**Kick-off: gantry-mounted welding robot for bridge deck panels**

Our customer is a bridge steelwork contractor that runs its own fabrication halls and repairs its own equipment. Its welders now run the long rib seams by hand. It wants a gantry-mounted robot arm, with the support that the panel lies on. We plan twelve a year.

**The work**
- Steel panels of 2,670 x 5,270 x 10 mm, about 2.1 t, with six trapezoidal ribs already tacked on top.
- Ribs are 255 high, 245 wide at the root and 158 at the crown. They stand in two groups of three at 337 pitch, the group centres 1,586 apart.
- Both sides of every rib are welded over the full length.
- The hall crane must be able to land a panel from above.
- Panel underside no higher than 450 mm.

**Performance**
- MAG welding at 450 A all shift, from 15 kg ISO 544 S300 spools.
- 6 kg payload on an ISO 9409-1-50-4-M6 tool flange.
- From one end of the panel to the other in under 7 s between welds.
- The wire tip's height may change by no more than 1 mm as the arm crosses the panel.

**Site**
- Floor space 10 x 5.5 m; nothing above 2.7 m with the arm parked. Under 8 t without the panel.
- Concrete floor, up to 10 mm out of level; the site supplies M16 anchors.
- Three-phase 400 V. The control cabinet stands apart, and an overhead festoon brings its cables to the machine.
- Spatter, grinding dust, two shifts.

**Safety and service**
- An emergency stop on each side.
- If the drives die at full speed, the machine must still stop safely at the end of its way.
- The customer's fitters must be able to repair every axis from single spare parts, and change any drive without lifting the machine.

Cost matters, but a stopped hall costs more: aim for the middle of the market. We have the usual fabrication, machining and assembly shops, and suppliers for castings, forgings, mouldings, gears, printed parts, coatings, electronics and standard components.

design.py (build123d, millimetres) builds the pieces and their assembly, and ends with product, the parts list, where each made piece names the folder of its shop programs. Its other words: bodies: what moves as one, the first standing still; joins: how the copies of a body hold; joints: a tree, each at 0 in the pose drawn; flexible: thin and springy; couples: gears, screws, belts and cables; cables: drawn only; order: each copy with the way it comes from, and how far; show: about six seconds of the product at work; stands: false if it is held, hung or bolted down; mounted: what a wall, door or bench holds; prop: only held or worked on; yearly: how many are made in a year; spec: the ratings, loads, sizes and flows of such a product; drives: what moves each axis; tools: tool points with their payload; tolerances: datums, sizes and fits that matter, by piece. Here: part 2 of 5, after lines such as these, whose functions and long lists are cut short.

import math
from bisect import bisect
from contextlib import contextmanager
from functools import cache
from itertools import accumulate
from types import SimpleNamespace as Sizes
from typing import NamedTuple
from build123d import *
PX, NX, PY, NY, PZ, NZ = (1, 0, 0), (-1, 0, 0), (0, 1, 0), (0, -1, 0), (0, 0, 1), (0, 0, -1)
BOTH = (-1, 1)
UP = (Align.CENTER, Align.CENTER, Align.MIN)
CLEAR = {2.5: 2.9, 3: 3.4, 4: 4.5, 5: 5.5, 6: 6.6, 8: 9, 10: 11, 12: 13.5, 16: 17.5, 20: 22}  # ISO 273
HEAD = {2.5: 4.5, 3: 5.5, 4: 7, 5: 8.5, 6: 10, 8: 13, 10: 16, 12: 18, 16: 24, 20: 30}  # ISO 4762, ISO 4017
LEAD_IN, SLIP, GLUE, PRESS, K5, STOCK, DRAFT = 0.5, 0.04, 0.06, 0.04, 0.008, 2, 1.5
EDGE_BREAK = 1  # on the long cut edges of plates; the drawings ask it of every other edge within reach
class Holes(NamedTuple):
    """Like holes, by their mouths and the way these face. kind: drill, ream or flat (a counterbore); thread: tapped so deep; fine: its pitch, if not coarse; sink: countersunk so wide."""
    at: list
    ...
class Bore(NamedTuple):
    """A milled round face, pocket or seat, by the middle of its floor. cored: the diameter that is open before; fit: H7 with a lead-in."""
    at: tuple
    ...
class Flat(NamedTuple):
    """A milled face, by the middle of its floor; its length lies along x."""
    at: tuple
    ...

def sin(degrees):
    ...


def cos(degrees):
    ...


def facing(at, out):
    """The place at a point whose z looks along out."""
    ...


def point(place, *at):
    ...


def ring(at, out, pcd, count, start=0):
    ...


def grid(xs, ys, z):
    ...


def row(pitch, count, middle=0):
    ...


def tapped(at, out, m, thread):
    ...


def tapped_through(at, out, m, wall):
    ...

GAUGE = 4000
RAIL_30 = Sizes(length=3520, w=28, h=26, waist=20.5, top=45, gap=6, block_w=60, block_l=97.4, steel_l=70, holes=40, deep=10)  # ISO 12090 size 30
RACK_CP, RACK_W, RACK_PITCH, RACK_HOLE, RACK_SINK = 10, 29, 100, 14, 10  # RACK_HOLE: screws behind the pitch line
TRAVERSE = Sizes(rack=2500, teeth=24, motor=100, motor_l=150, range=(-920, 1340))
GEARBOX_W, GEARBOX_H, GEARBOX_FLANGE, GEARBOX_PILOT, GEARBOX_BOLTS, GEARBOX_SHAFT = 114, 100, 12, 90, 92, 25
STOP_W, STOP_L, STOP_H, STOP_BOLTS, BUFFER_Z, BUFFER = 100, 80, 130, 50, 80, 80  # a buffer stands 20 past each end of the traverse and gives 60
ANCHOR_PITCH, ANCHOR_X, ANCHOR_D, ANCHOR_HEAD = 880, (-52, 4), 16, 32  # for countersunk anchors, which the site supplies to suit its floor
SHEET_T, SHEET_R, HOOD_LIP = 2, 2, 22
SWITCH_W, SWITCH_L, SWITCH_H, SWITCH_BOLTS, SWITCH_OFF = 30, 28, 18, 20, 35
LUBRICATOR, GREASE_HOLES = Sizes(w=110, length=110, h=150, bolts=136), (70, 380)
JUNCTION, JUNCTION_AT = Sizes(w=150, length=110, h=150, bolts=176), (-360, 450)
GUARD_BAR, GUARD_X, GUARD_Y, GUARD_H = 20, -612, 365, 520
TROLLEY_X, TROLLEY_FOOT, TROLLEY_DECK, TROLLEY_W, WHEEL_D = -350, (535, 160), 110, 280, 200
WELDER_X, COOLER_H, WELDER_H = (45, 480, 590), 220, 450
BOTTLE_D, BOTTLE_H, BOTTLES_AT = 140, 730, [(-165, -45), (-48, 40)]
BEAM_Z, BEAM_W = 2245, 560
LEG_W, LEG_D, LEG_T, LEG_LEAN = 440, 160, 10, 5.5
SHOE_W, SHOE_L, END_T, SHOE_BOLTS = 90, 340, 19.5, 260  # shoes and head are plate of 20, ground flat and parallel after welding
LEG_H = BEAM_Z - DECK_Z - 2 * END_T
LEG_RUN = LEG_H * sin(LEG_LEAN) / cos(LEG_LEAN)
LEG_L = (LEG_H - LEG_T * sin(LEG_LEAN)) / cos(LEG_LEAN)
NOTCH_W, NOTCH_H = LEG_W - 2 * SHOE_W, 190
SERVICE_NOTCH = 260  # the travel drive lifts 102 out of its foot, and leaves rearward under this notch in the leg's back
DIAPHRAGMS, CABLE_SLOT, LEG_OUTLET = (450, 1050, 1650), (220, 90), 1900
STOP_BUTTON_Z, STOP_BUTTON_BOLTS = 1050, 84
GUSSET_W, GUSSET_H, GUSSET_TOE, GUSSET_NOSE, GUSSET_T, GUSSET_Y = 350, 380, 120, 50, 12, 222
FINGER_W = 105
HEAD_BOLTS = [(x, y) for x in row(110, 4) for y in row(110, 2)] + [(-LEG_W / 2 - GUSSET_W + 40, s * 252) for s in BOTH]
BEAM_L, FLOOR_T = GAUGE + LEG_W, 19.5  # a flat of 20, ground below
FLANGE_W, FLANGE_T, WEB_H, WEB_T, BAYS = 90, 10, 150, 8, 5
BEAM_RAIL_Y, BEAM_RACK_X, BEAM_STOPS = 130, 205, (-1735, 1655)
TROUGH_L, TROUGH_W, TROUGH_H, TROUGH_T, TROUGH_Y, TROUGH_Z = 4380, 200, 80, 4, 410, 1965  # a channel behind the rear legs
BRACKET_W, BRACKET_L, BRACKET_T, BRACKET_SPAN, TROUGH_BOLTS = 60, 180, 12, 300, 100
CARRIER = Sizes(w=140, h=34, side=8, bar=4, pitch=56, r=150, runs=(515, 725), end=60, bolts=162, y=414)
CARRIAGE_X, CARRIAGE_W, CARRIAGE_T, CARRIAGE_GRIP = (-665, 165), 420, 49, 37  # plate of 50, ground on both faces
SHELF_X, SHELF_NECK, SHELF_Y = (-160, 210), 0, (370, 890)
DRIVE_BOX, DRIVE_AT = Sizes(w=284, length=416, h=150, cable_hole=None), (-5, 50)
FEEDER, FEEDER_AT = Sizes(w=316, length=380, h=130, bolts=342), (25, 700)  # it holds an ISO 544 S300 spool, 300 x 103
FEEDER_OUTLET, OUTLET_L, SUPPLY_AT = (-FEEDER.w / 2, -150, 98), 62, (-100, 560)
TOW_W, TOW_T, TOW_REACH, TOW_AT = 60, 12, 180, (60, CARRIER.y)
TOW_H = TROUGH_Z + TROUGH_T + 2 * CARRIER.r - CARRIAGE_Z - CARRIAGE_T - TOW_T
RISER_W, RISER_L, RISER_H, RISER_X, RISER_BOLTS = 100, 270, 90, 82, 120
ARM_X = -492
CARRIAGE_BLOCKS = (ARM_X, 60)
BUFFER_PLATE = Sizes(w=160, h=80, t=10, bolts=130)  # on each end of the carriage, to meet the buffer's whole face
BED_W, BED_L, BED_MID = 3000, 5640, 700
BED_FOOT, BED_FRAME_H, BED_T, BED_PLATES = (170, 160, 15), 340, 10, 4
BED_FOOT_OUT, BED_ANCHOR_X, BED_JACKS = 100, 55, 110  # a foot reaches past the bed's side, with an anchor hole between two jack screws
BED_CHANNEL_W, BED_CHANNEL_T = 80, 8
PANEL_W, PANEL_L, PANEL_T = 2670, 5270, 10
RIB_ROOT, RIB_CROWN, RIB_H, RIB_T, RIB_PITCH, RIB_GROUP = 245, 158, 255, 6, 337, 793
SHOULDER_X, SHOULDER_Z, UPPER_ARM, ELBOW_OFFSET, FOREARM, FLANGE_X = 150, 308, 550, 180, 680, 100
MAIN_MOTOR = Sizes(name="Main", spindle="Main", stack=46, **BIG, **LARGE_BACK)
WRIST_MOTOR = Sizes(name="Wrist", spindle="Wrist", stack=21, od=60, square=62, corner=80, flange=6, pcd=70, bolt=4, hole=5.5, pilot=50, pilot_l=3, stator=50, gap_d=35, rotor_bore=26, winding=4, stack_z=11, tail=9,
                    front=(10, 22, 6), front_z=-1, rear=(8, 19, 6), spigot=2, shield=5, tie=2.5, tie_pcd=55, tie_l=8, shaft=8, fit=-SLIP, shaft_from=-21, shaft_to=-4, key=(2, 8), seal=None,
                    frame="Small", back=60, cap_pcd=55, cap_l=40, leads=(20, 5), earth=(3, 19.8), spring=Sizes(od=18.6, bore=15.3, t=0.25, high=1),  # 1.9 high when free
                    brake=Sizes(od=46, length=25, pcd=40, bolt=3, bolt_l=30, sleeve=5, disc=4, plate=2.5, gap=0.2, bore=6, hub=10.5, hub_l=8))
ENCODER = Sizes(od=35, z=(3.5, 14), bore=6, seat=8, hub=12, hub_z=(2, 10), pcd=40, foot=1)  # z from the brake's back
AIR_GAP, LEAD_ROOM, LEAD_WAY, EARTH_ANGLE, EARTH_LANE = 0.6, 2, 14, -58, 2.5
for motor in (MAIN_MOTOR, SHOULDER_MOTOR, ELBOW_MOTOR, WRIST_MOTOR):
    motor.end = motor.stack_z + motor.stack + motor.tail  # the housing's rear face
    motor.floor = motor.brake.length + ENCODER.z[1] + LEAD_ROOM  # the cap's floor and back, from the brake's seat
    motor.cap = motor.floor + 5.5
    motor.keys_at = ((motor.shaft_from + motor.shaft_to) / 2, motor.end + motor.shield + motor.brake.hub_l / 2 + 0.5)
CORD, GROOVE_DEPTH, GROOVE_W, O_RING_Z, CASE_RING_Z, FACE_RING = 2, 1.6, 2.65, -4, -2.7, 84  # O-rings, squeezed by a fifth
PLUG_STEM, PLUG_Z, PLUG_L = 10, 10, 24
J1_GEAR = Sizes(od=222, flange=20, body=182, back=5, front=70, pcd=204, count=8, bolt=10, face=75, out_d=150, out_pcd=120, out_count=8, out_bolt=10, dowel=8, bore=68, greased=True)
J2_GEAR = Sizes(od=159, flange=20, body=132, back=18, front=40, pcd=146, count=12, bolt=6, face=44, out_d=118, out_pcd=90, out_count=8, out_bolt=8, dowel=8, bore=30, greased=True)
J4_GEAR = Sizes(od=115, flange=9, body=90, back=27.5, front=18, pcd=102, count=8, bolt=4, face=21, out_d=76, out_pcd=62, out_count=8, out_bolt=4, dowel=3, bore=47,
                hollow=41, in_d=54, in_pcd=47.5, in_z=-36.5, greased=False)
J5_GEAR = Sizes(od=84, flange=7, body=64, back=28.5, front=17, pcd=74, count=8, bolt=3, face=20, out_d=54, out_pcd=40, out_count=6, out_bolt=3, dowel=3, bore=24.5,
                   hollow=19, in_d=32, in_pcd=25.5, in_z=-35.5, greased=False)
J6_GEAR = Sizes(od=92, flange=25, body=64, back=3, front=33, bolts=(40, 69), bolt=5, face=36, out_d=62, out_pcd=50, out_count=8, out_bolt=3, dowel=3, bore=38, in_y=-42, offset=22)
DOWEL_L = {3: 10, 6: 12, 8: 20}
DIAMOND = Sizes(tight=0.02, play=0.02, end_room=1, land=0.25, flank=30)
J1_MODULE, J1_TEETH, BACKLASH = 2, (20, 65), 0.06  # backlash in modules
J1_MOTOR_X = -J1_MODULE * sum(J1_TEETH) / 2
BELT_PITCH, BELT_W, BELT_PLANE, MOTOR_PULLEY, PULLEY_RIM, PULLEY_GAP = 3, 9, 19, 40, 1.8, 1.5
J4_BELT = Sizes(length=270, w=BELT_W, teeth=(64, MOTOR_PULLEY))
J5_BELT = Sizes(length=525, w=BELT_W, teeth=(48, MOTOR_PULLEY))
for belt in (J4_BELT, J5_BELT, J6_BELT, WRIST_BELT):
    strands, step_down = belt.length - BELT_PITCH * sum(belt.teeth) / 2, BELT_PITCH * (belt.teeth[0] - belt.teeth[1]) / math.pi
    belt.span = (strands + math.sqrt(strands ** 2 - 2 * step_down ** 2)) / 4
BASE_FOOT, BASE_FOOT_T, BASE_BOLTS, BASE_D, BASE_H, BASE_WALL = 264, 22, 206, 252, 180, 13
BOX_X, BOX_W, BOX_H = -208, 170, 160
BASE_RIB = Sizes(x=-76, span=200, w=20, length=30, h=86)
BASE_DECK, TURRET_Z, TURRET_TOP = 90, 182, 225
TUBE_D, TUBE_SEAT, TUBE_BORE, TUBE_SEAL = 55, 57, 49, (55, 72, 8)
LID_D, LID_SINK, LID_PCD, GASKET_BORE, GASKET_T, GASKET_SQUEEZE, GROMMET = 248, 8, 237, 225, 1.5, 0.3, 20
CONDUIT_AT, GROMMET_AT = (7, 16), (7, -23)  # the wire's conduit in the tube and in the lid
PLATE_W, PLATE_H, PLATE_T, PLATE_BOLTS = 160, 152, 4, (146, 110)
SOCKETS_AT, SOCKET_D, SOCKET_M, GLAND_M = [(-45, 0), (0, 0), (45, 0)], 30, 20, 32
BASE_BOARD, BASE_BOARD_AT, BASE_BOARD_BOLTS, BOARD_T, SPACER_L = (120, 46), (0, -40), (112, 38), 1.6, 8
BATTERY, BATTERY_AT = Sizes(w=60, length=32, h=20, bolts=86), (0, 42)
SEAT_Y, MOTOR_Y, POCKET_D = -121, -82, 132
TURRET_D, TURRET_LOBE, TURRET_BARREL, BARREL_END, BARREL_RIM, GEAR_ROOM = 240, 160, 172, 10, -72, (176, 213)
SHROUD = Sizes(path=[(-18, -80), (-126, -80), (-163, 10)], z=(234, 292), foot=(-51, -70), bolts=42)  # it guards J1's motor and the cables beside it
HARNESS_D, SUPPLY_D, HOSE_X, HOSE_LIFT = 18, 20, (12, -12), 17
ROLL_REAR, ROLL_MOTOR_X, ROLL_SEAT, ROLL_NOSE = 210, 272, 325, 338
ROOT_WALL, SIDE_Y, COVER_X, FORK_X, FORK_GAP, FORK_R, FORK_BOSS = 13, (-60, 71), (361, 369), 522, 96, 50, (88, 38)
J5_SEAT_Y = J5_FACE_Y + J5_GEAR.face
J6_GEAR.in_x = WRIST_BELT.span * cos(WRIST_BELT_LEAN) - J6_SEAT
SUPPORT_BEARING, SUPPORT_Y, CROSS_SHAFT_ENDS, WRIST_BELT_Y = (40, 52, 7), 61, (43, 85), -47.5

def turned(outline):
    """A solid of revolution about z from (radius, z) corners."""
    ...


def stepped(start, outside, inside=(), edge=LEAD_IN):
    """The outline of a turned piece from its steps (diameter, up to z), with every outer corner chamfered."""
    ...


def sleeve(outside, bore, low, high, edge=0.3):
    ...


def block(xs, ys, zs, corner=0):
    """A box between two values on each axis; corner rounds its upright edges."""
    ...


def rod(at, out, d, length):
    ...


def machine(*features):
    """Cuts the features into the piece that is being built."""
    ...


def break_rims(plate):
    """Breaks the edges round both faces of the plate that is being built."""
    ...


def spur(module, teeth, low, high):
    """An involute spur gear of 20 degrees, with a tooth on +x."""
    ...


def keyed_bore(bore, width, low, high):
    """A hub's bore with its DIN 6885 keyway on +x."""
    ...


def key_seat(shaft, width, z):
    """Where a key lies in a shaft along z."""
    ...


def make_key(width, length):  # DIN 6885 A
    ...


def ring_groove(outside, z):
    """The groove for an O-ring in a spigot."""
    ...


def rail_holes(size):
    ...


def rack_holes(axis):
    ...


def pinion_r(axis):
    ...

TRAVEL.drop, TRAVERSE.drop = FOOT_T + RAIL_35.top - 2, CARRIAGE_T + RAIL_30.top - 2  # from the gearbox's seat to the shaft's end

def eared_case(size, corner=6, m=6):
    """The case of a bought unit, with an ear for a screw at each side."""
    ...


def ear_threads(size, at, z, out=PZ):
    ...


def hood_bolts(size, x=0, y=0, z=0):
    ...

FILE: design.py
def make_lubricator():
    with BuildPart() as pump:
        add(eared_case(Sizes(**{**vars(LUBRICATOR), "h": 60})))
        add(sleeve(90, 0, 59, LUBRICATOR.h, 5))  # reservoir
    return pump.part


def make_junction_box():
    with BuildPart() as box:
        add(eared_case(JUNCTION))
        for x in row(70, 2):  # heavy-duty sockets for the controller's power and signal cables
            add(block(row(44, 2, x), (0, JUNCTION.length / 2 + 28), (25, 125)))
            add(block(row(34, 2, x), (JUNCTION.length / 2 + 10, JUNCTION.length), (32, 118)), mode=Mode.SUBTRACT)
    return box.part


# ---- Columns
def make_leg_face(notch=NOTCH_H):
    with BuildPart() as plate:
        with BuildSketch() as outline:
            Rectangle(LEG_W, LEG_L, align=(Align.CENTER, Align.MIN))
            Rectangle(NOTCH_W, 2 * notch, mode=Mode.SUBTRACT)
            fillet(outline.vertices().group_by(Axis.Y)[1], LEG_T / 2)
        extrude(amount=LEG_T)
        chamfer(plate.edges().sort_by(SortBy.LENGTH)[-4:], EDGE_BREAK)
    return plate.part


STOP_BUTTON_THREADS = tapped_through(grid(row(STOP_BUTTON_BOLTS, 2), [STOP_BUTTON_Z], 0), NZ, 4, LEG_T)


def make_leg_back():
    with BuildPart() as plate:
        add(make_leg_face(SERVICE_NOTCH))
        with BuildSketch():
            with Locations((0, LEG_OUTLET)):
                SlotOverall(*CABLE_SLOT)
        extrude(amount=LEG_T, mode=Mode.SUBTRACT)
        machine(STOP_BUTTON_THREADS)
    return plate.part


def make_leg_side():
    half = (LEG_D / 2 - LEG_T) / cos(LEG_LEAN)
    with BuildPart() as plate:
        with BuildSketch():
            Polygon((-half, 0), (half, 0), (LEG_RUN + half, LEG_H), (LEG_RUN - half, LEG_H), align=None)
        extrude(amount=LEG_T)
    return plate.part


def make_diaphragm():
    with BuildPart() as plate:
        with BuildSketch() as outline:
            Rectangle(LEG_W - 2 * LEG_T, LEG_D - 2 * LEG_T)
            chamfer(outline.vertices(), 15)
            SlotOverall(*CABLE_SLOT, mode=Mode.SUBTRACT)
        extrude(amount=LEG_T)
    return plate.part


def make_shoe():
    with BuildPart() as shoe:
        with BuildSketch():
            RectangleRounded(SHOE_W, SHOE_L, 3)
            with GridLocations(0, SHOE_BOLTS, 1, 2):
                Circle(CLEAR[20] / 2, mode=Mode.SUBTRACT)
        extrude(amount=END_T)
    return shoe.part


def make_column_head():
    """Joins the two legs; a finger reaches inward over each gusset."""
    inner = -LEG_W / 2
    with BuildPart() as head:
        add(block((inner - GUSSET_W, LEG_W / 2), row(BEAM_W, 2), (0, END_T)))
        add(block((inner - 2 * GUSSET_W, inner), row(BEAM_W - 2 * FINGER_W, 2), (0, END_T), 15), mode=Mode.SUBTRACT)
        with Locations(*HEAD_BOLTS):
            Hole(CLEAR[16] / 2)
    return head.part


def make_gusset():
    with BuildPart() as gusset:
        with BuildSketch():
            Polygon((0, 0), (0, -GUSSET_H), (GUSSET_TOE, -GUSSET_H), (GUSSET_W, -GUSSET_NOSE), (GUSSET_W, 0), align=None)
        extrude(amount=GUSSET_T)
    return gusset.part


def bar(length, width, height):
    """Sawn flat or square bar along x, lying on z = 0."""
    with BuildPart() as flat:
        Box(length, width, height, align=UP)
    return flat.part


GUARD_RETURN = -GUARD_X - GUARD_BAR / 2 - LEG_W / 2
GUARD_THREAD = tapped([(0, 0, 0)], NZ, 8, 20)


def make_guard_post():
    with BuildPart() as post:
        Box(GUARD_BAR, GUARD_BAR, GUARD_H - GUARD_BAR, align=UP)
        machine(GUARD_THREAD)
    return post.part


def make_guard_rail():
    return bar(2 * GUARD_Y + GUARD_BAR, GUARD_BAR, GUARD_BAR)


def make_guard_return():
    return bar(GUARD_RETURN, GUARD_BAR, GUARD_BAR)


def make_stop_station():
    with BuildPart() as station:
        add(eared_case(Sizes(w=68, length=68, h=53, bolts=STOP_BUTTON_BOLTS), m=4))
        add(rod((0, 0, 33), PZ, 22.1, 20), mode=Mode.SUBTRACT)
    return station.part


def make_stop_button():
    with BuildPart() as button:
        add(turned([(0, 33), (11, 33), (11, 72), (20, 75), (20, 83), (14, 88), (0, 90)]))
    return button.part


# ---- Beam
BEAM_RACK_Y = DRIVE_AT[1] - pinion_r(TRAVERSE)
BEAM_HEAD_THREADS = tapped_through([(s * (GAUGE / 2 + x), y, 0) for s in BOTH for x, y in HEAD_BOLTS], NZ, 16, FLOOR_T)
BEAM_FLOOR_CUTS = [tapped(grid(rail_holes(RAIL_30), row(2 * BEAM_RAIL_Y, 2), 0), NZ, 8, 13),
                   tapped(grid([BEAM_RACK_X + x for x in rack_holes(TRAVERSE)], [BEAM_RACK_Y - RACK_HOLE], 0), NZ, 8, 13),
                   tapped_through(grid(BEAM_STOPS, row(STOP_BOLTS, 2), 0), NZ, 16, FLOOR_T), BEAM_HEAD_THREADS]


def make_beam_floor():
    with BuildPart() as floor:
        Box(BEAM_L, BEAM_W, FLOOR_T, align=UP)
        chamfer(floor.edges().group_by(Axis.Z)[0], EDGE_BREAK)
        machine(*BEAM_FLOOR_CUTS)
    return floor.part


def make_beam_flange():  # the I-sections are welded from three flats
    return bar(BEAM_L, FLANGE_W, FLANGE_T)


def make_beam_web():
    return bar(BEAM_L - FLANGE_W + WEB_T, WEB_T, WEB_H)


def make_cross_flange():
    return bar(BEAM_W - 2 * FLANGE_W, FLANGE_W, FLANGE_T)


def make_cross_web():
    return bar(BEAM_W - FLANGE_W - WEB_T, WEB_T, WEB_H)


BRACKET_Y = BEAM_W / 2 + (BEAM_Z - END_T - TROUGH_Z + BRACKET_T) * LEG_RUN / LEG_H  # where a bracket meets its leg
TROUGH_THREADS = tapped_through(grid([x for leg in row(GAUGE, 2) for x in row(BRACKET_SPAN, 2, leg)], row(TROUGH_BOLTS, 2), 0), NZ, 5, TROUGH_T)
CARRIER_X = TOW_AT[0] + TOW_W / 2 + CARRIER.runs[1]  # the middle of its bend
CARRIER_END_X = CARRIER_X - CARRIER.runs[0]
CARRIER_END_THREADS = tapped_through(grid(row(CARRIER.end / 2, 2, CARRIER_END_X), row(CARRIER.bolts, 2, CARRIER.y - TROUGH_Y), TROUGH_T), PZ, 5, TROUGH_T)


def make_trough():
    with BuildPart() as trough:
        Box(TROUGH_L, TROUGH_W, TROUGH_H, align=UP)
        with Locations((0, 0, TROUGH_T)):
            Box(TROUGH_L, TROUGH_W - 2 * TROUGH_T, TROUGH_H, align=UP, mode=Mode.SUBTRACT)
        chamfer(trough.edges().filter_by(Axis.X).group_by(Axis.Z)[-1], EDGE_BREAK)
        machine(TROUGH_THREADS, CARRIER_END_THREADS)
    return trough.part


BRACKET_HOLES = Holes(grid([0], row(TROUGH_BOLTS, 2, TROUGH_Y - BRACKET_Y), BRACKET_T), PZ, CLEAR[6], BRACKET_T)


def make_trough_bracket():
    with BuildPart() as bracket:
        Box(BRACKET_W, BRACKET_L, BRACKET_T, align=(Align.CENTER, Align.MIN, Align.MIN))
        machine(BRACKET_HOLES)
    return bracket.part


# ---- Carriage
CARRIAGE_BLOCK_BOLTS = [p for x in CARRIAGE_BLOCKS for s in BOTH for p in grid(row(RAIL_30.holes, 2, x), row(RAIL_30.holes, 2, s * BEAM_RAIL_Y), 0)]
CARRIAGE_GEARBOX_THREADS = tapped(grid(row(GEARBOX_BOLTS, 2, DRIVE_AT[0]), row(GEARBOX_BOLTS, 2, DRIVE_AT[1]), 0), NZ, 8, 16)
CARRIAGE_BOX_THREADS = tapped(hood_bolts(DRIVE_BOX, DRIVE_AT[0]), NZ, 5, 12)
CARRIAGE_SWITCHES = (CARRIAGE_X[0] + 35, CARRIAGE_X[1] - 35)
CARRIAGE_SWITCH_THREADS = tapped(grid(CARRIAGE_SWITCHES, row(SWITCH_BOLTS, 2, -SWITCH_OFF), CARRIAGE_T), PZ, 4, 10)
CARRIAGE_LEAD = -105
FEEDER_THREADS = ear_threads(FEEDER, FEEDER_AT, CARRIAGE_T)
TOW_THREADS = tapped(grid(row(TOW_W - 24, 2), [0], 0), NZ, 6, 14)
BUFFER_PLATE_THREADS = [tapped(grid([x], row(BUFFER_PLATE.bolts, 2), CARRIAGE_T / 2), out, 8, 17) for x, out in zip(CARRIAGE_X, (NX, PX))]
CARRIAGE_CUTS = [Holes([(CARRIAGE_LEAD, -SWITCH_OFF, 0)], NZ, 9, CARRIAGE_T), Holes(CARRIAGE_BLOCK_BOLTS, NZ, CLEAR[8], CARRIAGE_T),
                 Holes(grid(row(2 * RISER_X, 2, ARM_X), row(RISER_BOLTS, 2), 0), NZ, CLEAR[16], CARRIAGE_T), Holes(grid(row(TOW_W - 24, 2, TOW_AT[0]), [TOW_AT[1]], 0), NZ, CLEAR[6], CARRIAGE_T),
                 CARRIAGE_GEARBOX_THREADS, CARRIAGE_BOX_THREADS, CARRIAGE_SWITCH_THREADS, FEEDER_THREADS, *BUFFER_PLATE_THREADS, Holes([(*SUPPLY_AT, 0)], NZ, SUPPLY_D + 4, CARRIAGE_T),
                 Holes(CARRIAGE_BLOCK_BOLTS, NZ, 15, CARRIAGE_T - CARRIAGE_GRIP, "flat"), Bore((*DRIVE_AT, CARRIAGE_T), NZ, GEARBOX_PILOT, CARRIAGE_T, GEARBOX_PILOT - 6, True)]


def make_carriage_plate():
    with BuildPart() as plate:
        add(block(CARRIAGE_X, row(CARRIAGE_W, 2), (0, CARRIAGE_T)))
        add(block((SHELF_X[0], SHELF_NECK), (0, SHELF_Y[0] + 40), (0, CARRIAGE_T)))
        add(block(SHELF_X, SHELF_Y, (0, CARRIAGE_T)))
        fillet(plate.edges().filter_by(Axis.Z), 8)
        break_rims(plate)
        machine(*CARRIAGE_CUTS)
    return plate.part


BUFFER_PLATE_HOLES = Holes(grid(row(BUFFER_PLATE.bolts, 2), [-CARRIAGE_T / 2], BUFFER_PLATE.t), PZ, CLEAR[8], BUFFER_PLATE.t)


def make_buffer_plate():
    with BuildPart() as plate:
        Box(BUFFER_PLATE.w, BUFFER_PLATE.h, BUFFER_PLATE.t, align=(Align.CENTER, Align.MAX, Align.MIN))
        machine(BUFFER_PLATE_HOLES)
    return plate.part


RISER_TOP_THREADS = tapped(grid([0], row(RISER_BOLTS, 2), RISER_H), PZ, 16, 26)
RISER_ARM_THREADS = tapped(grid([BASE_BOLTS / 2 - RISER_X], row(BASE_BOLTS, 2), 0), NZ, 16, 32)
BASE_DOWEL = (78, -122)
RISER_CUTS = [RISER_TOP_THREADS, RISER_ARM_THREADS, Holes([(BASE_DOWEL[0] - RISER_X, BASE_DOWEL[1], 0)], NZ, 8, 12, "ream")]


def make_riser():
    with BuildPart() as riser:
        Box(RISER_W, RISER_L, RISER_H, align=UP)
        machine(*RISER_CUTS)
    return riser.part


def make_tow_post():
    with BuildPart() as post:
        Box(TOW_W, TOW_T, TOW_H, align=UP)
        machine(TOW_THREADS)
    return post.part


CARRIER_THREADS = tapped_through(grid(row(CARRIER.bolts, 2), [0], TOW_T), PZ, 5, TOW_T)


def make_tow_arm():
    with BuildPart() as arm:
        Box(TOW_REACH, TOW_W, TOW_T, align=UP)
        machine(CARRIER_THREADS)
    return arm.part


def make_cable_carrier():
    c, upper = CARRIER, CARRIER.runs[1]
    inside, seat = c.w - 2 * c.side, c.r - c.h / 2
    with BuildPart() as carrier:
        for w, h, mode in ((c.w, c.h, Mode.ADD), (inside, c.h - 2 * c.bar, Mode.SUBTRACT)):
            with BuildSketch(Plane.XZ):
                with Locations((-upper, 0)):
                    SlotCenterToCenter(2 * upper, 2 * c.r + h)
                    SlotCenterToCenter(2 * upper, 2 * c.r - h, mode=Mode.SUBTRACT)
            extrude(amount=w / 2, both=True, mode=mode)
        add([block((-3 * upper, -run), row(2 * c.w, 2), (0, 2 * side * c.r)) for side, run in zip(BOTH, c.runs)], mode=Mode.SUBTRACT)
        with Locations(*grid(range(-c.pitch, -upper + c.pitch, -c.pitch), [0], 0)):  # between the cross bars
            Box(0.7 * c.pitch, inside, 4 * c.r, mode=Mode.SUBTRACT)
        add(block((-upper - c.end, -upper), row(c.bolts + 18, 2), (seat, seat + c.bar)))  # end bracket, to which the cables are tied
        machine(Holes(grid([-upper - c.end / 2], row(c.bolts, 2), seat), NZ, CLEAR[5], c.bar))
    return carrier.part


def make_carrier_end():
    c = CARRIER
    with BuildPart() as bracket:
        add(block(row(c.end, 2), (c.w / 2 + 0.2, c.w / 2 + c.bar), (0, c.h)))
        add(block(row(c.end, 2), (c.w / 2 + 0.2, c.bolts / 2 + 7), (0, c.bar)))
        machine(Holes(grid(row(c.end / 2, 2), [c.bolts / 2], c.bar), PZ, CLEAR[5], c.bar))
    return bracket.part


OUTLET_THREAD = tapped([FEEDER_OUTLET], NX, 20, 14)


def make_wire_feeder():
    with BuildPart() as case:
        add(eared_case(FEEDER, 12))
        with BuildSketch(Plane.XY.offset(FEEDER.h - 20)):  # the lid's seam
            Rectangle(FEEDER.w, FEEDER.length)
            RectangleRounded(FEEDER.w - 4, FEEDER.length - 4, 10, mode=Mode.SUBTRACT)
        extrude(amount=3, mode=Mode.SUBTRACT)
        for x in row(0.7 * FEEDER.w, 2):  # its latches
            add(block(row(30, 2, x), (-FEEDER.length / 2 - 5, 0), (FEEDER.h - 28, FEEDER.h - 8), 2))
        machine(OUTLET_THREAD)
    return case.part


def make_feeder_outlet():
    with BuildPart() as outlet:
        add(turned(stepped(6, [(54, OUTLET_L - 10), (20, OUTLET_L)], edge=8)))
        add(turned(stepped(-12, [(20, 0), (30, 8)])))
    return outlet.part


# ---- Welding set: x from the trolley's axle
def make_trolley():
    half, rear = TROLLEY_W / 2, BOTTLES_AT[0][0] - BOTTLE_D / 2 - 15
    with BuildPart() as trolley:
        add(block((rear, WELDER_X[2]), row(TROLLEY_W + 10, 2), (TROLLEY_DECK - 25, TROLLEY_DECK), 25))
        add(block((WELDER_X[0] - 20, WELDER_X[0]), (-half, half), (TROLLEY_DECK, 820), 6))  # mast
        with BuildSketch(Plane.XY.offset(620)):  # cylinder bracket with its straps
            with Locations((-25, 0)):
                Rectangle(110, TROLLEY_W)
            with Locations(*BOTTLES_AT):
                Circle(BOTTLE_D / 2 + 4)
                Circle(BOTTLE_D / 2 + 0.2, mode=Mode.SUBTRACT)
        extrude(amount=40)
        add(block((-60, WELDER_X[0] - 10), (-half, 12 - half), (560, 790)))  # hose hanger
        add(rod((0, -half - 50, WHEEL_D / 2), PY, 18, TROLLEY_W + 100))
        for side in BOTH:
            add(block(row(50, 2, TROLLEY_FOOT[0]), (side * (half - 40), side * half), (0, TROLLEY_DECK - 20), 6))
            add(block(row(50, 2, TROLLEY_FOOT[0]), (side * (half - 40), side * (TROLLEY_FOOT[1] + 18)), (0, 8), 6))
        machine(Holes(grid([TROLLEY_FOOT[0]], row(2 * TROLLEY_FOOT[1], 2), 8), PZ, CLEAR[8], 8))
    return trolley.part


def make_trolley_wheel():
    r = WHEEL_D / 2
    with BuildPart() as wheel:
        add(turned([(9, 0), (r - 10, 0), (r, 10), (r, 32), (r - 10, 42), (r - 28, 42), (r - 34, 28), (26, 28), (20, 42), (9, 42)]))
    return wheel.part


def welder_case(xs, low, high):
    with BuildPart() as case:
        add(block(xs, row(TROLLEY_W, 2), (low, high)))
        fillet(case.edges().filter_by(Axis.X), 15)
        with Locations(*grid(row(22, 8, sum(xs) / 2), row(TROLLEY_W, 2), low + 90)):  # louvres
            Box(9, 8, 100, mode=Mode.SUBTRACT)
    return case.part


def make_cooler():
    return welder_case(WELDER_X[:2], TROLLEY_DECK, TROLLEY_DECK + COOLER_H)


WELDER_TOP = TROLLEY_DECK + COOLER_H + WELDER_H


def make_welder():
    return welder_case(WELDER_X[:2], TROLLEY_DECK + COOLER_H, WELDER_TOP)


def make_welder_front():
    back, front = WELDER_X[1:]
    with BuildPart() as panel:
        with BuildSketch(Plane.XZ):
            Polygon((back, TROLLEY_DECK), (front - 20, TROLLEY_DECK), (front - 20, WELDER_TOP - 170), (front - 70, WELDER_TOP + 10), (back, WELDER_TOP + 10), align=None)
        extrude(amount=TROLLEY_W / 2, both=True)
        fillet(panel.edges().filter_by(Axis.Y).group_by(Axis.Z)[-1], 12)
        with BuildSketch(Plane.XY.offset(WELDER_TOP - 60)):  # handle
            with Locations((front - 30, 0)):
                RectangleRounded(150, TROLLEY_W - 10, 35)
                RectangleRounded(100, TROLLEY_W - 60, 12, mode=Mode.SUBTRACT)
        extrude(amount=28)
        for y in row(120, 2):  # current sockets
            add(rod((front - 25, y, 400), PX, 36, 22))
    return panel.part


def make_gas_cylinder():
    with BuildPart() as bottle:
        Cylinder(BOTTLE_D / 2, BOTTLE_H, align=UP)
        fillet(bottle.edges().sort_by(Axis.Z)[-1], BOTTLE_D / 2 - 12)
        fillet(bottle.edges().sort_by(Axis.Z)[0], 8)
        add(turned(stepped(BOTTLE_H - 10, [(44, BOTTLE_H + 15), (26, BOTTLE_H + 55), (50, BOTTLE_H + 70)], edge=3)))  # valve and hand wheel
        add(rod((0, 0, BOTTLE_H + 35), PY, 20, 35))
    return bottle.part


# ---- Bed and work
WORK_THREAD = tapped_through([(BED_L / 2 - 60, BED_T / 2, 30)], PY, 10, BED_T)  # for the work lead


def make_bed_side():
    with BuildPart() as side:
        Box(BED_L, BED_T, BED_FRAME_H, align=UP)
        chamfer(side.edges(), EDGE_BREAK)
        machine(WORK_THREAD)
    return side.part


def make_bed_channel():
    length = row(BED_W - 2 * BED_T, 2)
    with BuildPart() as channel:
        add(block(length, row(BED_FRAME_H, 2), (0, BED_CHANNEL_W)))
        add(block(length, row(BED_FRAME_H - 2 * BED_CHANNEL_T, 2), (BED_CHANNEL_T, BED_CHANNEL_W)), mode=Mode.SUBTRACT)
    return channel.part


def make_bed_top():  # in four plates
    with BuildPart() as top:
        Box(BED_W, BED_L / BED_PLATES, BED_T, align=UP)
        chamfer(top.edges().group_by(Axis.Z)[-1], EDGE_BREAK)
    return top.part


BED_JACK_THREADS = tapped_through(grid([BED_ANCHOR_X], row(BED_JACKS, 2), BED_FOOT[2]), PZ, 10, BED_FOOT[2])
BED_ANCHOR_HOLE = Holes([(BED_ANCHOR_X, 0, BED_FOOT[2])], PZ, CLEAR[ANCHOR_D], BED_FOOT[2])


def make_bed_foot():
    """x looks outward from the bed's side."""
    with BuildPart() as foot:
        with BuildSketch():
            with Locations((BED_FOOT_OUT - BED_FOOT[0] / 2, 0)):
                RectangleRounded(*BED_FOOT[:2], 3)
        extrude(amount=BED_FOOT[2])
        chamfer(foot.edges().group_by(Axis.Z)[-1], EDGE_BREAK)
        machine(BED_JACK_THREADS, BED_ANCHOR_HOLE)
    return foot.part


def make_work_clamp():
    """It straddles the end of a rib's crown, which lies toward -y and under z = 0."""
    with BuildPart() as clamp:
        with BuildSketch(Plane.YZ):
            with Locations((-12, 4)):
                RectangleRounded(76, 52, 8)
            with Locations((0, -RIB_T)):
                Rectangle(60, 20, align=(Align.MAX, Align.MIN), mode=Mode.SUBTRACT)
        extrude(amount=14, both=True)
        add(Pos(0, -34, 0) * turned(stepped(0, [(20, 6), (12, 60), (18, 76)])))  # spindle with its pad
        add(rod((-40, -34, 68), PX, 8, 80))
    return clamp.part


def make_deck_panel():
    def trapezium(wall):
        return [(wall - RIB_ROOT / 2, 0), (RIB_ROOT / 2 - wall, 0), (RIB_CROWN / 2 - wall, RIB_H - wall), (wall - RIB_CROWN / 2, RIB_H - wall)]
    with BuildPart() as panel:
        with BuildSketch(Plane.XZ):
            Rectangle(PANEL_W, PANEL_T, align=(Align.CENTER, Align.MIN))
            with Locations(*[(x, PANEL_T) for side in BOTH for x in row(RIB_PITCH, 3, side * RIB_GROUP)]):
                Polygon(*trapezium(0), align=None)
                Polygon(*trapezium(RIB_T), align=None, mode=Mode.SUBTRACT)
        extrude(amount=PANEL_L / 2, both=True)
    return panel.part


# ---- Servo motors
def housing_outline(m):
    lip = [(m.seal[1], m.seal[2] - m.pilot_l), (m.seal[1] - 4, m.front_z)] if m.seal else [(m.front[1] - 4, m.front_z)]
    return stepped(-m.pilot_l, [(m.pilot - SLIP, 0), (m.corner, m.flange), (m.od, m.end)],
                   [*lip, (m.front[1], m.front_z + m.front[2] + 1), (m.stator - 3, m.stack_z), (m.stator + GLUE, m.end)])


def tie_threads(m):
    return tapped(ring((0, 0, m.end), PZ, m.tie_pcd, 4, 45), PZ, m.tie, 10)


def housing_cuts(m):
    return [Holes(ring((0, 0, 0), NZ, m.pcd, 4, 45), NZ, m.hole, m.flange), tie_threads(m)]


def make_motor_housing(m):
    with BuildPart() as housing:
        add(turned(housing_outline(m)))
        Box(m.square, m.square, 4 * m.end, mode=Mode.INTERSECT)
        if m.seal:
            add(ring_groove(m.pilot, O_RING_Z), mode=Mode.SUBTRACT)
        machine(*housing_cuts(m))
    return housing.part


def rear_bearing_z(m):
    return m.end - m.spigot - 1


def hub_seat_z(m):
    return rear_bearing_z(m) + m.rear[2] + 1


def tail_thread(m):
    return tapped([(0, 0, m.end + m.shield + m.brake.length + ENCODER.seat)], PZ, 3, 8)


def shaft_outline(m, stock=0):
    collar, brake_back = m.stack_z + m.stack + 2, m.end + m.shield + m.brake.length
    tail = [(m.brake.bore - SLIP, brake_back + 1)] * (m.brake.bore > ENCODER.bore) + [(ENCODER.bore - SLIP, brake_back + ENCODER.seat)]
    return stepped(m.shaft_from, [(m.shaft + m.fit, m.shaft_to), (m.front[0] + K5 + stock, m.front_z + m.front[2]), (m.front[0] + 3, m.stack_z - 2), (m.rotor_bore - GLUE, collar),
                                  (m.rotor_bore + 3, collar + 2), (m.rear[0] + 3, rear_bearing_z(m)), (m.rear[0] + K5 + stock, hub_seat_z(m)), *tail], edge=0.3)


def keyseats(m):
    return [key_seat(d, m.key[0], z) for d, z in zip((m.shaft, m.brake.bore), m.keys_at)]


def make_motor_shaft(m):
    with BuildPart() as shaft:
        add(turned(shaft_outline(m)))
        add([seat * make_key(*m.key) for seat in keyseats(m)], mode=Mode.SUBTRACT)
        machine(tail_thread(m))
    return shaft.part


def make_stator(m):
    with BuildPart() as stator:
        add(sleeve(m.stator, m.gap_d, 0, m.stack))
        add(sleeve(m.stator - 5, m.gap_d + 2.5, -m.winding, m.stack + m.winding, 1.5))  # end windings
    return stator.part


def make_rotor(m, poles=20):
    with BuildPart() as rotor:
        add(sleeve(m.gap_d - 2 * AIR_GAP, m.rotor_bore, -2, m.stack + 2))
        with PolarLocations(m.gap_d / 2, poles):
            Box(4, 0.6, 4 * m.stack, mode=Mode.SUBTRACT)
    return rotor.part


def shield_outline(m):
    start = -m.spigot - 1
    return stepped(start, [(m.rear[1] + 8, -m.spigot), (m.stator - SLIP, 0), (m.back, m.shield)], [(m.rear[1], start + m.rear[2] + m.spring.high), (m.rear[1] - 4, m.shield)])


def brake_threads(m):
    return tapped_through(ring((0, 0, m.shield), PZ, m.brake.pcd, 3, 90), PZ, m.brake.bolt, m.shield + m.spigot)


def cap_threads(m):
    return tapped_through(ring((0, 0, m.shield), PZ, m.cap_pcd, 2), PZ, m.tie, m.shield)


def earth_thread(m):
    size, r = m.earth
    return tapped_through(ring((0, 0, m.shield), PZ, 2 * r, 1, EARTH_ANGLE), PZ, size, m.shield + m.spigot)


def lead_way(m):
    """Where the leads pass the brake, in y."""
    return -(m.brake.od + m.back - 4) / 4


def tie_grip(m):
    return m.shield - m.tie - 0.2


def screw_ways(m, top, d):
    """Where the motor's back is wider than its housing, these lead to the flange's screws."""
    return [Holes(ring((0, 0, top), PZ, m.pcd, 4, 45), PZ, d, top + 1)] if m.back > m.od else []


def shield_notches(m):
    return screw_ways(m, m.shield, HEAD[m.bolt] + 1)

def shield_cuts(m):
    ties, leads = ring((0, 0, m.shield), PZ, m.tie_pcd, 4, 45), Holes([(0, -m.leads[0], m.shield)], PZ, m.leads[1], m.shield + m.spigot)
    return [Holes(ties, PZ, CLEAR[m.tie], m.shield), Holes(ties, PZ, HEAD[m.tie] + 1, m.shield - tie_grip(m), "flat"), leads, brake_threads(m), cap_threads(m), earth_thread(m)]


def make_end_shield(m):
    with BuildPart() as shield:
        add(turned(shield_outline(m)))
        machine(*shield_cuts(m), *shield_notches(m))
    return shield.part


def tether_threads(m):
    return Holes(ring((0, 0, m.brake.length), PZ, ENCODER.pcd, 2), PZ, 2.5, 6, "flat", 5)


def make_brake_coil(m):
    b = m.brake
    with BuildPart() as coil:
        add(sleeve(b.od, b.hub + 1, b.disc + b.plate + b.gap, b.length))
        with PolarLocations(b.pcd / 2, 3, 90):
            Cylinder(b.sleeve / 2, b.length / 2, align=UP)
            Hole(b.bolt / 2 + 0.15)
        machine(tether_threads(m))
    return coil.part


def make_brake_plate(m):
    """The armature, drawn to its coil: the brake is released."""
    b = m.brake
    with BuildPart() as plate:
        add(sleeve(b.od - 2, b.hub + 1, b.disc + b.gap, b.disc + b.gap + b.plate))
        with BuildSketch():
            with PolarLocations(b.od / 2, 3, 90):  # notches that slide on the sleeves
                SlotCenterToCenter(b.od - b.pcd, b.sleeve + 0.2)
        extrude(amount=b.length, mode=Mode.SUBTRACT)
    return plate.part


def make_brake_hub(m):
    b, seat = m.brake, hub_seat_z(m) - m.end - m.shield
    with BuildPart() as hub:
        with BuildSketch(Plane.XY.offset(0.5)):
            RegularPolygon(b.hub / 2, 6)
        extrude(amount=b.hub_l)
        add(sleeve(m.rear[0] + 1, 0, seat, 1, 0.1))  # its nose stands on the shaft's shoulder
        add(keyed_bore(b.bore, m.key[0], seat, b.hub_l + 1), mode=Mode.SUBTRACT)
    return hub.part


def make_brake_disc(m):
    """It slides on its hub, and runs clear of both end shield and armature."""
    b = m.brake
    with BuildPart() as disc:
        with BuildSketch(Plane.XY.offset(b.gap / 2)):
            Circle((b.pcd - b.sleeve) / 2 - 1)
            RegularPolygon(b.hub / 2 + SLIP, 6, mode=Mode.SUBTRACT)
        extrude(amount=b.disc)
    return disc.part


def make_encoder_case():
    """It rides on its own bearings, and a spring tether keeps it from turning."""
    low, high = ENCODER.z
    with BuildPart() as case:
        add(sleeve(ENCODER.od, ENCODER.hub + 0.1, low, high))
        for side in BOTH:
            add(block((side * (ENCODER.od / 2 - 1), side * (ENCODER.pcd / 2 + 2.5)), row(7, 2), (0, ENCODER.foot)))
            add(block((side * (ENCODER.od / 2 - 1.5), side * (ENCODER.od / 2 - 0.5)), row(7, 2), (0, low + 1)))
        machine(Holes(ring((0, 0, ENCODER.foot), PZ, ENCODER.pcd, 2), PZ, CLEAR[2.5], ENCODER.foot))
    return case.part


def make_encoder_hub():
    low, high = ENCODER.hub_z
    with BuildPart() as hub:
        add(turned(stepped(low, [(ENCODER.hub, high)], [(ENCODER.bore, ENCODER.seat), (CLEAR[3], high)], 0.3)))
    return hub.part


CAP_BITE = 4


def make_motor_cap(m):
    with BuildPart() as cap:
        Cylinder(m.back / 2, m.cap, align=UP)
        fillet(cap.edges().sort_by(Axis.Z)[-1], 3)
        if m.frame == "Large":
            with PolarLocations(m.back / 2, 8, 22.5):  # ribs
                Box(3, 6, m.cap - 6, align=UP)
        Cylinder((m.brake.od + 1.5) / 2, m.floor, align=UP, mode=Mode.SUBTRACT)
        add(block(row(LEAD_WAY, 2), (lead_way(m) - 2, 0), (0, m.floor), 3), mode=Mode.SUBTRACT)  # way for the leads of stator and earth
        machine(Holes([(0, 0, m.cap)], PZ, PLUG_STEM + 0.2, 6), Holes(ring((0, 0, m.cap), PZ, m.cap_pcd, 2), PZ, CLEAR[m.tie], m.cap), *screw_ways(m, m.cap, 7))
        with BuildSketch(Plane.XY.offset(m.cap_l - CAP_BITE)):
            with PolarLocations(m.back / 2, 2):
                SlotCenterToCenter(m.back - m.cap_pcd, HEAD[m.tie] + 1)
        extrude(amount=m.cap, mode=Mode.SUBTRACT)
    return cap.part


def make_motor_plug():
    with BuildPart() as plug:
        add(turned(stepped(-6.5, [(PLUG_STEM, 0), (18, 2 * PLUG_Z - 1)])))
        add(facing((0, 0, PLUG_Z), PX) * turned(stepped(0, [(13, 12), (16, PLUG_L)])))
    return plug.part


# ---- Reducers and gearing
def case_bolts(g, at, out):
    return ring(at, out, g.pcd, g.count, 180 / g.count)


def output_bolts(g, at, out):
    return ring(at, out, g.out_pcd, g.out_count, 180 / g.out_count)


def case_threads(g, at, out):
    return tapped(case_bolts(g, at, out), out, g.bolt, 2 * g.bolt + 2)


def output_threads(g):
    return Holes(output_bolts(g, (0, 0, g.face), PZ), PZ, g.out_bolt, 2 * g.out_bolt + 2, "flat", 2 * g.out_bolt + 1)


def output_dowel(g, at, out):
    return ring(at, out, g.out_pcd, 1)


def output_holes(g, at, out, wall):
    """A link's holes for the screws and the dowel of a reducer's output."""
    seat = Holes(output_dowel(g, at, out), out, g.dowel - DIAMOND.tight, wall + 1, "ream")
    return [Holes(output_bolts(g, at, out), out, CLEAR[g.out_bolt], wall + 1), seat]


def input_threads(g):
    return Holes(ring((0, 0, g.in_z), NZ, g.in_pcd, 4, 45), NZ, 3, 6, "flat", 5.5)


def make_reducer_case(g):
    with BuildPart() as case:
        add(turned(stepped(-g.back, [(g.body - SLIP, 0), (g.od, g.flange), (g.body - SLIP, g.front)], [(g.bore, 2), (g.out_d + 0.1, g.front)])))
        machine(Holes(case_bolts(g, (0, 0, g.flange), PZ), PZ, CLEAR[g.bolt], g.flange, "flat"))
        if g.greased:
            add(ring_groove(g.body, CASE_RING_Z), mode=Mode.SUBTRACT)
    return case.part


def make_reducer_output(g):
    with BuildPart() as output:
        add(sleeve(g.out_d - SLIP, g.bore, 2.1, g.face, LEAD_IN))
        machine(output_threads(g), Holes(output_dowel(g, (0, 0, g.face), PZ), PZ, g.dowel, DOWEL_L[g.dowel] / 2, "flat"))
        if g is J1_GEAR:
            add(sleeve(FACE_RING - CORD + GROOVE_W, FACE_RING - CORD - GROOVE_W, g.face - GROOVE_DEPTH, g.face + 1, 0.1), mode=Mode.SUBTRACT)
    return output.part


J6_BOLTS = grid(*(row(span, 2) for span in J6_GEAR.bolts), 0)
J6_INPUT = (J6_GEAR.in_y, J6_GEAR.offset, J6_GEAR.in_x)
J6_INPUT_DEPTH, J6_PAD = 15.5, 34


def make_hypoid_case():
    g, heads = J6_GEAR, [(x, y, J6_GEAR.front) for x, y, _ in J6_BOLTS]
    with BuildPart() as case:
        add(turned(stepped(-g.back, [(g.body - SLIP, 0), (g.od, g.front)], [(0, 6), (g.out_d + 0.1, g.front)])))
        Hole(g.bore / 2)
        fillet(case.edges().filter_by(GeomType.CIRCLE).group_by(Axis.Z)[0].sort_by(SortBy.RADIUS)[0], 8)  # bell mouth for the torch cable
        add(block((g.in_y, -g.out_d / 2 - 1), (0, g.offset + J6_PAD / 2), (0, g.in_x + J6_PAD / 2), 3))  # pinion housing
        add(block((g.in_y + 3, -g.out_d / 4), (g.out_d / 2, g.offset + J6_PAD / 2), (0, g.in_x + J6_PAD / 2)))
        add(block((-g.od, g.in_y), row(g.od, 2), (0, g.front)), mode=Mode.SUBTRACT)
        machine(Holes(heads, PZ, CLEAR[g.bolt], g.front, "flat"), Holes(heads, PZ, HEAD[g.bolt] + 1, g.front - g.flange, "flat"), Holes([J6_INPUT], NX, 8.1, J6_INPUT_DEPTH + 0.1, "flat"))
    return case.part


def make_hypoid_output():
    g = J6_GEAR
    with BuildPart() as output:
        add(sleeve(g.out_d - SLIP, g.bore, 6.1, g.face, LEAD_IN))
        machine(output_threads(g), Holes(output_dowel(g, (0, 0, g.face), PZ), PZ, g.dowel, DOWEL_L[g.dowel] / 2, "flat"))
    return output.part


def make_hypoid_input():
    wheel = J6_GEAR.in_y - WRIST_BELT_Y
    with BuildPart() as shaft:
        add(sleeve(8 - SLIP, 0, -J6_INPUT_DEPTH, wheel + 4.5))
        add(key_seat(8, 2, wheel) * make_key(*WRIST_MOTOR.key))
    return shaft.part


def make_sealing_cap(bore, height):
    with BuildPart() as cap:
        add(turned(stepped(0, [(bore + 0.3, height)], [(0, 1.5), (bore - 4, height)])))
    return cap.part


def make_wave_generator(g):
    with BuildPart() as shaft:
        add(turned(stepped(g.in_z, [(g.in_d, -g.back - 0.1), (g.bore - 0.1, g.face - 1)], [(g.hollow, g.face - 1)], 0.3)))
        machine(input_threads(g))
    return shaft.part


def make_input_gear():
    """The sun shaft of a cycloidal reducer, in its motor's coordinates."""
    m = MAIN_MOTOR
    with BuildPart() as gear:
        add(sleeve(J2_GEAR.bore - 2, 0, -60, m.shaft_to, LEAD_IN))
        add(spur(1.5, 17, -76, -59))
        add(keyed_bore(m.shaft, m.key[0], m.shaft_from - 2, m.shaft_to), mode=Mode.SUBTRACT)
    return gear.part


def make_centre_gear():
    with BuildPart() as gear:
        add(spur(J1_MODULE, J1_TEETH[1], -28, -12))
        add(turned(stepped(-13, [(80, -J1_GEAR.back - 0.1), (J1_GEAR.bore - 0.1, 40)])))
        Hole(TUBE_D / 2 + 1.5)
    return gear.part


def make_j1_pinion():
    m = MAIN_MOTOR
    with BuildPart() as pinion:
        add(spur(J1_MODULE, J1_TEETH[0], m.shaft_from, m.shaft_to))
        add(keyed_bore(m.shaft, m.key[0], m.shaft_from, m.shaft_to), mode=Mode.SUBTRACT)
        machine(Bore((0, 0, m.shaft_to - 1), PZ, m.shaft, 1, fit=True))
    return pinion.part


def pulley_r(teeth):
    return teeth * BELT_PITCH / (2 * math.pi) - 0.38


def pulley(teeth, width, flanged):
    """An HTD pulley with its belt's middle on z = 0. Those of J5 and J6 have no flanges: the belt slides on sideways, and the motor's pulley guides it."""
    r, face = pulley_r(teeth), width / 2 + (0.6 if flanged else PULLEY_RIM)
    with BuildPart() as wheel:
        with BuildSketch():
            Circle(r)
            with PolarLocations(r - 0.35, teeth):
                Circle(0.92, mode=Mode.SUBTRACT)
        extrude(amount=face, both=True)
        if flanged:
            add([rod((0, 0, side * face), (0, 0, side), 2 * r + 4, PULLEY_RIM - 0.6) for side in BOTH])
    return wheel.part


def make_keyed_pulley(teeth, hub, width=BELT_W, flanged=True):
    with BuildPart() as wheel:
        add(pulley(teeth, width, flanged))
        Cylinder(6.5, hub, align=UP)
        add(keyed_bore(8, 2, -width / 2 - PULLEY_RIM, hub), mode=Mode.SUBTRACT)
    return wheel.part


MOTOR_PULLEY_Z, PULLEY_WEB = WRIST_MOTOR.flange - BELT_PLANE, 3.5
J4_BELT_X = ROLL_MOTOR_X - MOTOR_PULLEY_Z
J4_BELT.seat, J5_BELT.seat = ROLL_SEAT + J4_GEAR.in_z - J4_BELT_X, SIDE_Y[1] + BELT_PLANE - J5_SEAT_Y + J5_GEAR.in_z  # from the belt's middle to the wave generator


def make_hollow_pulley(belt, g, flanged=True):
    half = belt.w / 2 + PULLEY_RIM
    with BuildPart() as wheel:
        add(pulley(belt.teeth[0], belt.w, flanged))
        Hole(g.hollow / 2)
        machine(Bore((0, 0, belt.seat), PZ, g.in_d + SLIP, half - belt.seat, fit=True), Bore((0, 0, belt.seat - PULLEY_WEB), NZ, g.in_d + 0.5, belt.w),
                Holes(ring((0, 0, belt.seat), PZ, g.in_pcd, 4, 45), PZ, CLEAR[3], PULLEY_WEB))
    return wheel.part


def belt_outline(belt, beyond):
    """What a belt encloses, grown by beyond; the driven pulley is at the origin and the other on +x."""
    near, far = (pulley_r(teeth) + beyond for teeth in belt.teeth)
    lean = math.degrees(math.asin((near - far) / belt.span))
    a, b = (near * sin(lean), near * cos(lean)), (belt.span + far * sin(lean), far * cos(lean))
    with BuildSketch() as outline:
        with BuildLine():
            Line(a, b)
            ThreePointArc(b, (belt.span + far, 0), (b[0], -b[1]))
            Line((b[0], -b[1]), (a[0], -a[1]))
            ThreePointArc((a[0], -a[1]), (-near, 0), a)
        make_face()
    return outline.sketch


def make_belt(size):  # its teeth are left off
    outside, inside = belt_outline(size, 1.2), belt_outline(size, 0)
    with BuildPart() as belt:
        extrude(outside, amount=size.w / 2, both=True)
        extrude(inside, amount=size.w / 2, both=True, mode=Mode.SUBTRACT)
    return belt.part


# ---- Base
J1_FACE = TURRET_Z - J1_GEAR.face
BASE_BOLT_HOLES = grid(row(BASE_BOLTS, 2), row(BASE_BOLTS, 2), BASE_FOOT_T + STOCK)
PLATE_PLACE = facing((BOX_X, 0, BOX_H / 2), NX)
PLATE_THREADS = tapped([point(PLATE_PLACE, *p) for p in grid(row(PLATE_BOLTS[0], 2), row(PLATE_BOLTS[1], 2), 0)], NX, 5, 11)
LID_THREADS = tapped(ring((0, 0, LID_SINK), NZ, LID_PCD, 8, 22.5), NZ, 4, 9)
BASE_CUTS = [Holes([(-s * BASE_DOWEL[0], s * BASE_DOWEL[1], BASE_FOOT_T + STOCK) for s in BOTH], PZ, 8.02, BASE_FOOT_T + 3 * STOCK, "ream"),
             Flat(((BASE_FOOT / 2 + BOX_X) / 2, 0, 0), NZ, BASE_FOOT / 2 - BOX_X + 10, BASE_FOOT + 10, STOCK), Bore((0, 0, BASE_DECK), NZ, 142, STOCK),
             Bore((0, 0, LID_SINK), NZ, LID_D + 2, LID_SINK, 205), LID_THREADS,
             Bore((0, 0, BASE_H), PZ, BASE_D, STOCK, 200), Bore((0, 0, 148), PZ, J1_GEAR.od + 4, BASE_H - 148, 205), Bore((0, 0, J1_FACE + 3), PZ, J1_GEAR.body + 8, STOCK),
             Bore((0, 0, J1_FACE), PZ, J1_GEAR.out_d, 3, fit=True), Bore((0, 0, BASE_DECK - 1), PZ, TUBE_SEAT, J1_FACE - BASE_DECK + 1, fit=True),
             *output_holes(J1_GEAR, (0, 0, J1_FACE), PZ, J1_FACE - BASE_DECK),
             Holes(BASE_BOLT_HOLES, PZ, CLEAR[16], BASE_FOOT_T + STOCK), Holes(BASE_BOLT_HOLES, PZ, 28, STOCK, "flat")]


@cache
def base_skin():
    top, r = BASE_H + STOCK, BASE_D / 2
    with BuildPart() as skin:
        add(turned([(0, -STOCK), (r, -STOCK), (r - 4, top), (r - 17, top), (r - 20, J1_FACE + 10), (r - 25, J1_FACE + 5), (0, J1_FACE + 5)]))
        with BuildSketch(Plane.XY.offset(-STOCK)):
            RectangleRounded(BASE_FOOT, BASE_FOOT + 6, 22)
        extrude(amount=BASE_FOOT_T + 2 * STOCK, taper=2)
        with BuildSketch(Plane.YZ.offset(BOX_X)) as box:
            Polygon((-BOX_W / 2 - 2, -STOCK), (BOX_W / 2 + 2, -STOCK), (BOX_W / 2 - 2, BOX_H), (2 - BOX_W / 2, BOX_H), align=None)
            fillet(box.vertices().group_by(Axis.Y)[-1], 12)
        shell = extrude(amount=-BOX_X, mode=Mode.PRIVATE)
        add(shell - rod((0, 0, -STOCK), PZ, BASE_D - 20, top))
        with BuildSketch(Plane.XY.offset(BASE_FOOT_T)):
            with Locations(*[(BASE_RIB.x, y) for y in row(BASE_RIB.span, 2)]):
                RectangleRounded(BASE_RIB.w, BASE_RIB.length, 6)
        extrude(amount=BASE_RIB.h, taper=2)
    return skin.part


@cache
def base_room():
    with BuildPart() as room:
        add(rod((0, 0, -STOCK), PZ, BASE_D - 2 * BASE_WALL - 2, BASE_DECK))
        fillet(room.edges().sort_by(Axis.Z)[-1], 8)
        for end, top in ((-BASE_D / 2 - 4, BOX_H - 14), (-60, BASE_DECK - 12)):
            with BuildSketch(Plane.YZ.offset(BOX_X - 1)):
                with Locations((0, (top + 14) / 2)):
                    RectangleRounded(BOX_W - 38, top - 14, 8)
            extrude(amount=end - BOX_X)
    return room.part


def make_base():
    with BuildPart() as base:
        add(base_skin())
        add(base_room(), mode=Mode.SUBTRACT)
        machine(*BASE_CUTS, PLATE_THREADS)
    return base.part


CABLE_TUBE_OUTLINE = stepped(BASE_DECK - 4, [(TUBE_SEAT + 5, BASE_DECK), (TUBE_SEAT + 2 * PRESS, J1_FACE), (TUBE_D, TURRET_TOP)], [(TUBE_BORE, TURRET_TOP)], 1)


def make_cable_tube():
    with BuildPart() as tube:
        add(turned(CABLE_TUBE_OUTLINE))
    return tube.part


def lid_sheet(bore, thickness, middle=(0, 0)):
    with BuildPart() as sheet:
        with BuildSketch():
            Circle(LID_D / 2)
            with Locations(middle):
                Circle(bore / 2, mode=Mode.SUBTRACT)
            with Locations(*[at[:2] for at in LID_THREADS.at]):
                Circle(CLEAR[4] / 2, mode=Mode.SUBTRACT)
        extrude(amount=thickness)
    return sheet.part


def make_base_lid():
    return lid_sheet(GROMMET, SHEET_T, GROMMET_AT)


def make_base_gasket():
    return lid_sheet(GASKET_BORE, GASKET_T)


BASE_BOARD_THREADS = tapped_through(grid(row(BASE_BOARD_BOLTS[0], 2), row(BASE_BOARD_BOLTS[1], 2, BASE_BOARD_AT[1]), 0), NZ, 3, PLATE_T)
BATTERY_THREADS = tapped_through(grid(row(BATTERY.bolts, 2), [BATTERY_AT[1]], 0), NZ, 3, PLATE_T)
ARM_EARTH_THREAD = tapped_through([(22, 14, 0)], NZ, 4, PLATE_T)
CONNECTOR_PLATE_CUTS = [*(Holes([(*at, PLATE_T)], PZ, m, 3 * PLATE_T, thread=2 * PLATE_T, fine=1.5) for at, m in zip(SOCKETS_AT, (GLAND_M, SOCKET_M, SOCKET_M))),
                        BASE_BOARD_THREADS, BATTERY_THREADS, ARM_EARTH_THREAD,
                        Holes(grid(row(PLATE_BOLTS[0], 2), row(PLATE_BOLTS[1], 2), PLATE_T), PZ, CLEAR[5], PLATE_T)]


def make_connector_plate():
    with BuildPart() as plate:
        with BuildSketch():
            RectangleRounded(PLATE_W, PLATE_H, 10)
        extrude(amount=PLATE_T)
        machine(*CONNECTOR_PLATE_CUTS)
    return plate.part


def make_base_socket():
    with BuildPart() as socket:
        add(turned(stepped(-8, [(SOCKET_M, 0), (SOCKET_D, 6), (SOCKET_D - 6, 12), (SOCKET_D, 30)], [(15, 30)], 1)))
    return socket.part


def make_base_gland():
    with BuildPart() as gland:
        add(turned(stepped(-8, [(GLAND_M, 3), (SOCKET_D, 12), (GLAND_M + 2, 30)], edge=1)))
        with BuildSketch():
            RegularPolygon(GLAND_M / 2 + 2, 6, major_radius=False)
        extrude(amount=6)
        Hole(SUPPLY_D / 2)
    return gland.part


def make_base_board():
    with BuildPart() as board:
        Box(*BASE_BOARD, BOARD_T, align=UP)
        with GridLocations(*BASE_BOARD_BOLTS, 2, 2):
            Hole(1.6)
    return board.part


def make_battery():
    return eared_case(BATTERY, m=3)


# ---- Turret and elbow
def barrel(x, z, d):
    """The drafted barrel of J2 or J3, widest on y = 0."""
    front, r = SEAT_Y - STOCK, d / 2
    return facing((x, 0, z), PY) * turned([(0, front), (r - 4, front), (r, 0), (r - 0.4, BARREL_END - 3), (r - 3, BARREL_END), (0, BARREL_END)])


def motor_pocket(x, z):
    floor, r = MOTOR_Y + STOCK, POCKET_D / 2 - STOCK
    return facing((x, 0, z), PY) * turned([(0, floor), (r - 7, floor), (r - 3, floor + 3), (r, 0), (r - 1.5, 50), (0, 50)])


def motor_threads(m, at, out):
    return tapped(ring(at, out, m.pcd, 4, 45), out, m.bolt, 2 * m.bolt + 1)


def barrel_cuts(g, x, z, d):
    """Seats of the reducer and the motor, on either side of the barrel's wall."""
    floor = SEAT_Y + g.back + 1
    return [Bore((x, SEAT_Y, z), NY, d + 4, STOCK), Bore((x, floor, z), NY, g.body, g.back + 1, fit=True), case_threads(g, (x, SEAT_Y, z), NY),
            Bore((x, MOTOR_Y + 6, z), PY, POCKET_D, BARREL_RIM - MOTOR_Y - 5, POCKET_D - 14), Bore((x, MOTOR_Y, z), PY, POCKET_D, 6),
            Bore((x, floor - 1, z), PY, MAIN_MOTOR.pilot, MOTOR_Y - floor + 1, fit=True)]


def grease_way(at, out, depth):
    return Holes([at], out, 6, depth, thread=9)


J1_MOTOR_AT, J2_MOTOR_AT, J3_MOTOR_AT = (J1_MOTOR_X, 0, TURRET_TOP), (SHOULDER_X, MOTOR_Y, SHOULDER_Z), (0, MOTOR_Y, 0)
TURRET_GREASE = [grease_way((0, TURRET_D / 2, 200), PY, 36), grease_way((SHOULDER_X, -96, SHOULDER_Z + TURRET_BARREL / 2 - 3), PZ, 58)]
TURRET_VENTS = [grease_way((0, -TURRET_D / 2, 200), NY, 36), grease_way((SHOULDER_X - TURRET_BARREL / 2 + 3, -96, SHOULDER_Z), NX, 58)]
SHROUD_THREADS = tapped(grid(row(SHROUD.bolts, 2, SHROUD.foot[0]), [SHROUD.foot[1]], TURRET_TOP), PZ, 4, 7.5)
TURRET_CUTS = [Bore((0, 0, TURRET_Z), NZ, TURRET_LOBE - 2 * J1_MOTOR_X + 6, 8, 160), Bore((0, 0, TURRET_Z + 6), NZ, J1_GEAR.body + 0.1, 6, 160, True), Bore((0, 0, GEAR_ROOM[1] - 6), NZ, GEAR_ROOM[0], 19, 160),
               Bore((0, 0, GEAR_ROOM[1]), NZ, GEAR_ROOM[0], 6, 44), Bore((0, 0, GEAR_ROOM[1] + TUBE_SEAL[2]), NZ, TUBE_SEAL[1], TUBE_SEAL[2], 44, True), case_threads(J1_GEAR, (0, 0, TURRET_Z), NZ),
               Bore(J1_MOTOR_AT, PZ, POCKET_D + 12, 10), Bore((*SHROUD.foot, TURRET_TOP), PZ, SHROUD.bolts + 24, 6), SHROUD_THREADS, Bore((0, 0, GEAR_ROOM[1]), PZ, TUBE_D + 4, 26, 44),
               Bore((J1_MOTOR_X, 0, TURRET_TOP - 34), PZ, MAIN_MOTOR.pilot, 34, fit=True), tapped_through(ring(J1_MOTOR_AT, PZ, MAIN_MOTOR.pcd, 4, 45), PZ, 6, 12),
               *barrel_cuts(J2_GEAR, SHOULDER_X, SHOULDER_Z, TURRET_BARREL)]
TURRET_TOOLING = [Holes([(J1_GEAR.pcd / 2 * cos(a), J1_GEAR.pcd / 2 * sin(a), TURRET_Z) for a in (45, 100, 260)], NZ, CLEAR[6], 50),  # these hold it for milling
                  Holes([(SHOULDER_X + 75 * cos(a), SEAT_Y, SHOULDER_Z + 75 * sin(a)) for a in row(60, 3)], NY, CLEAR[6], BARREL_RIM - SEAT_Y)]
TURRET_DRILLED = [motor_threads(MAIN_MOTOR, J2_MOTOR_AT, PY), *TURRET_GREASE, *TURRET_VENTS]
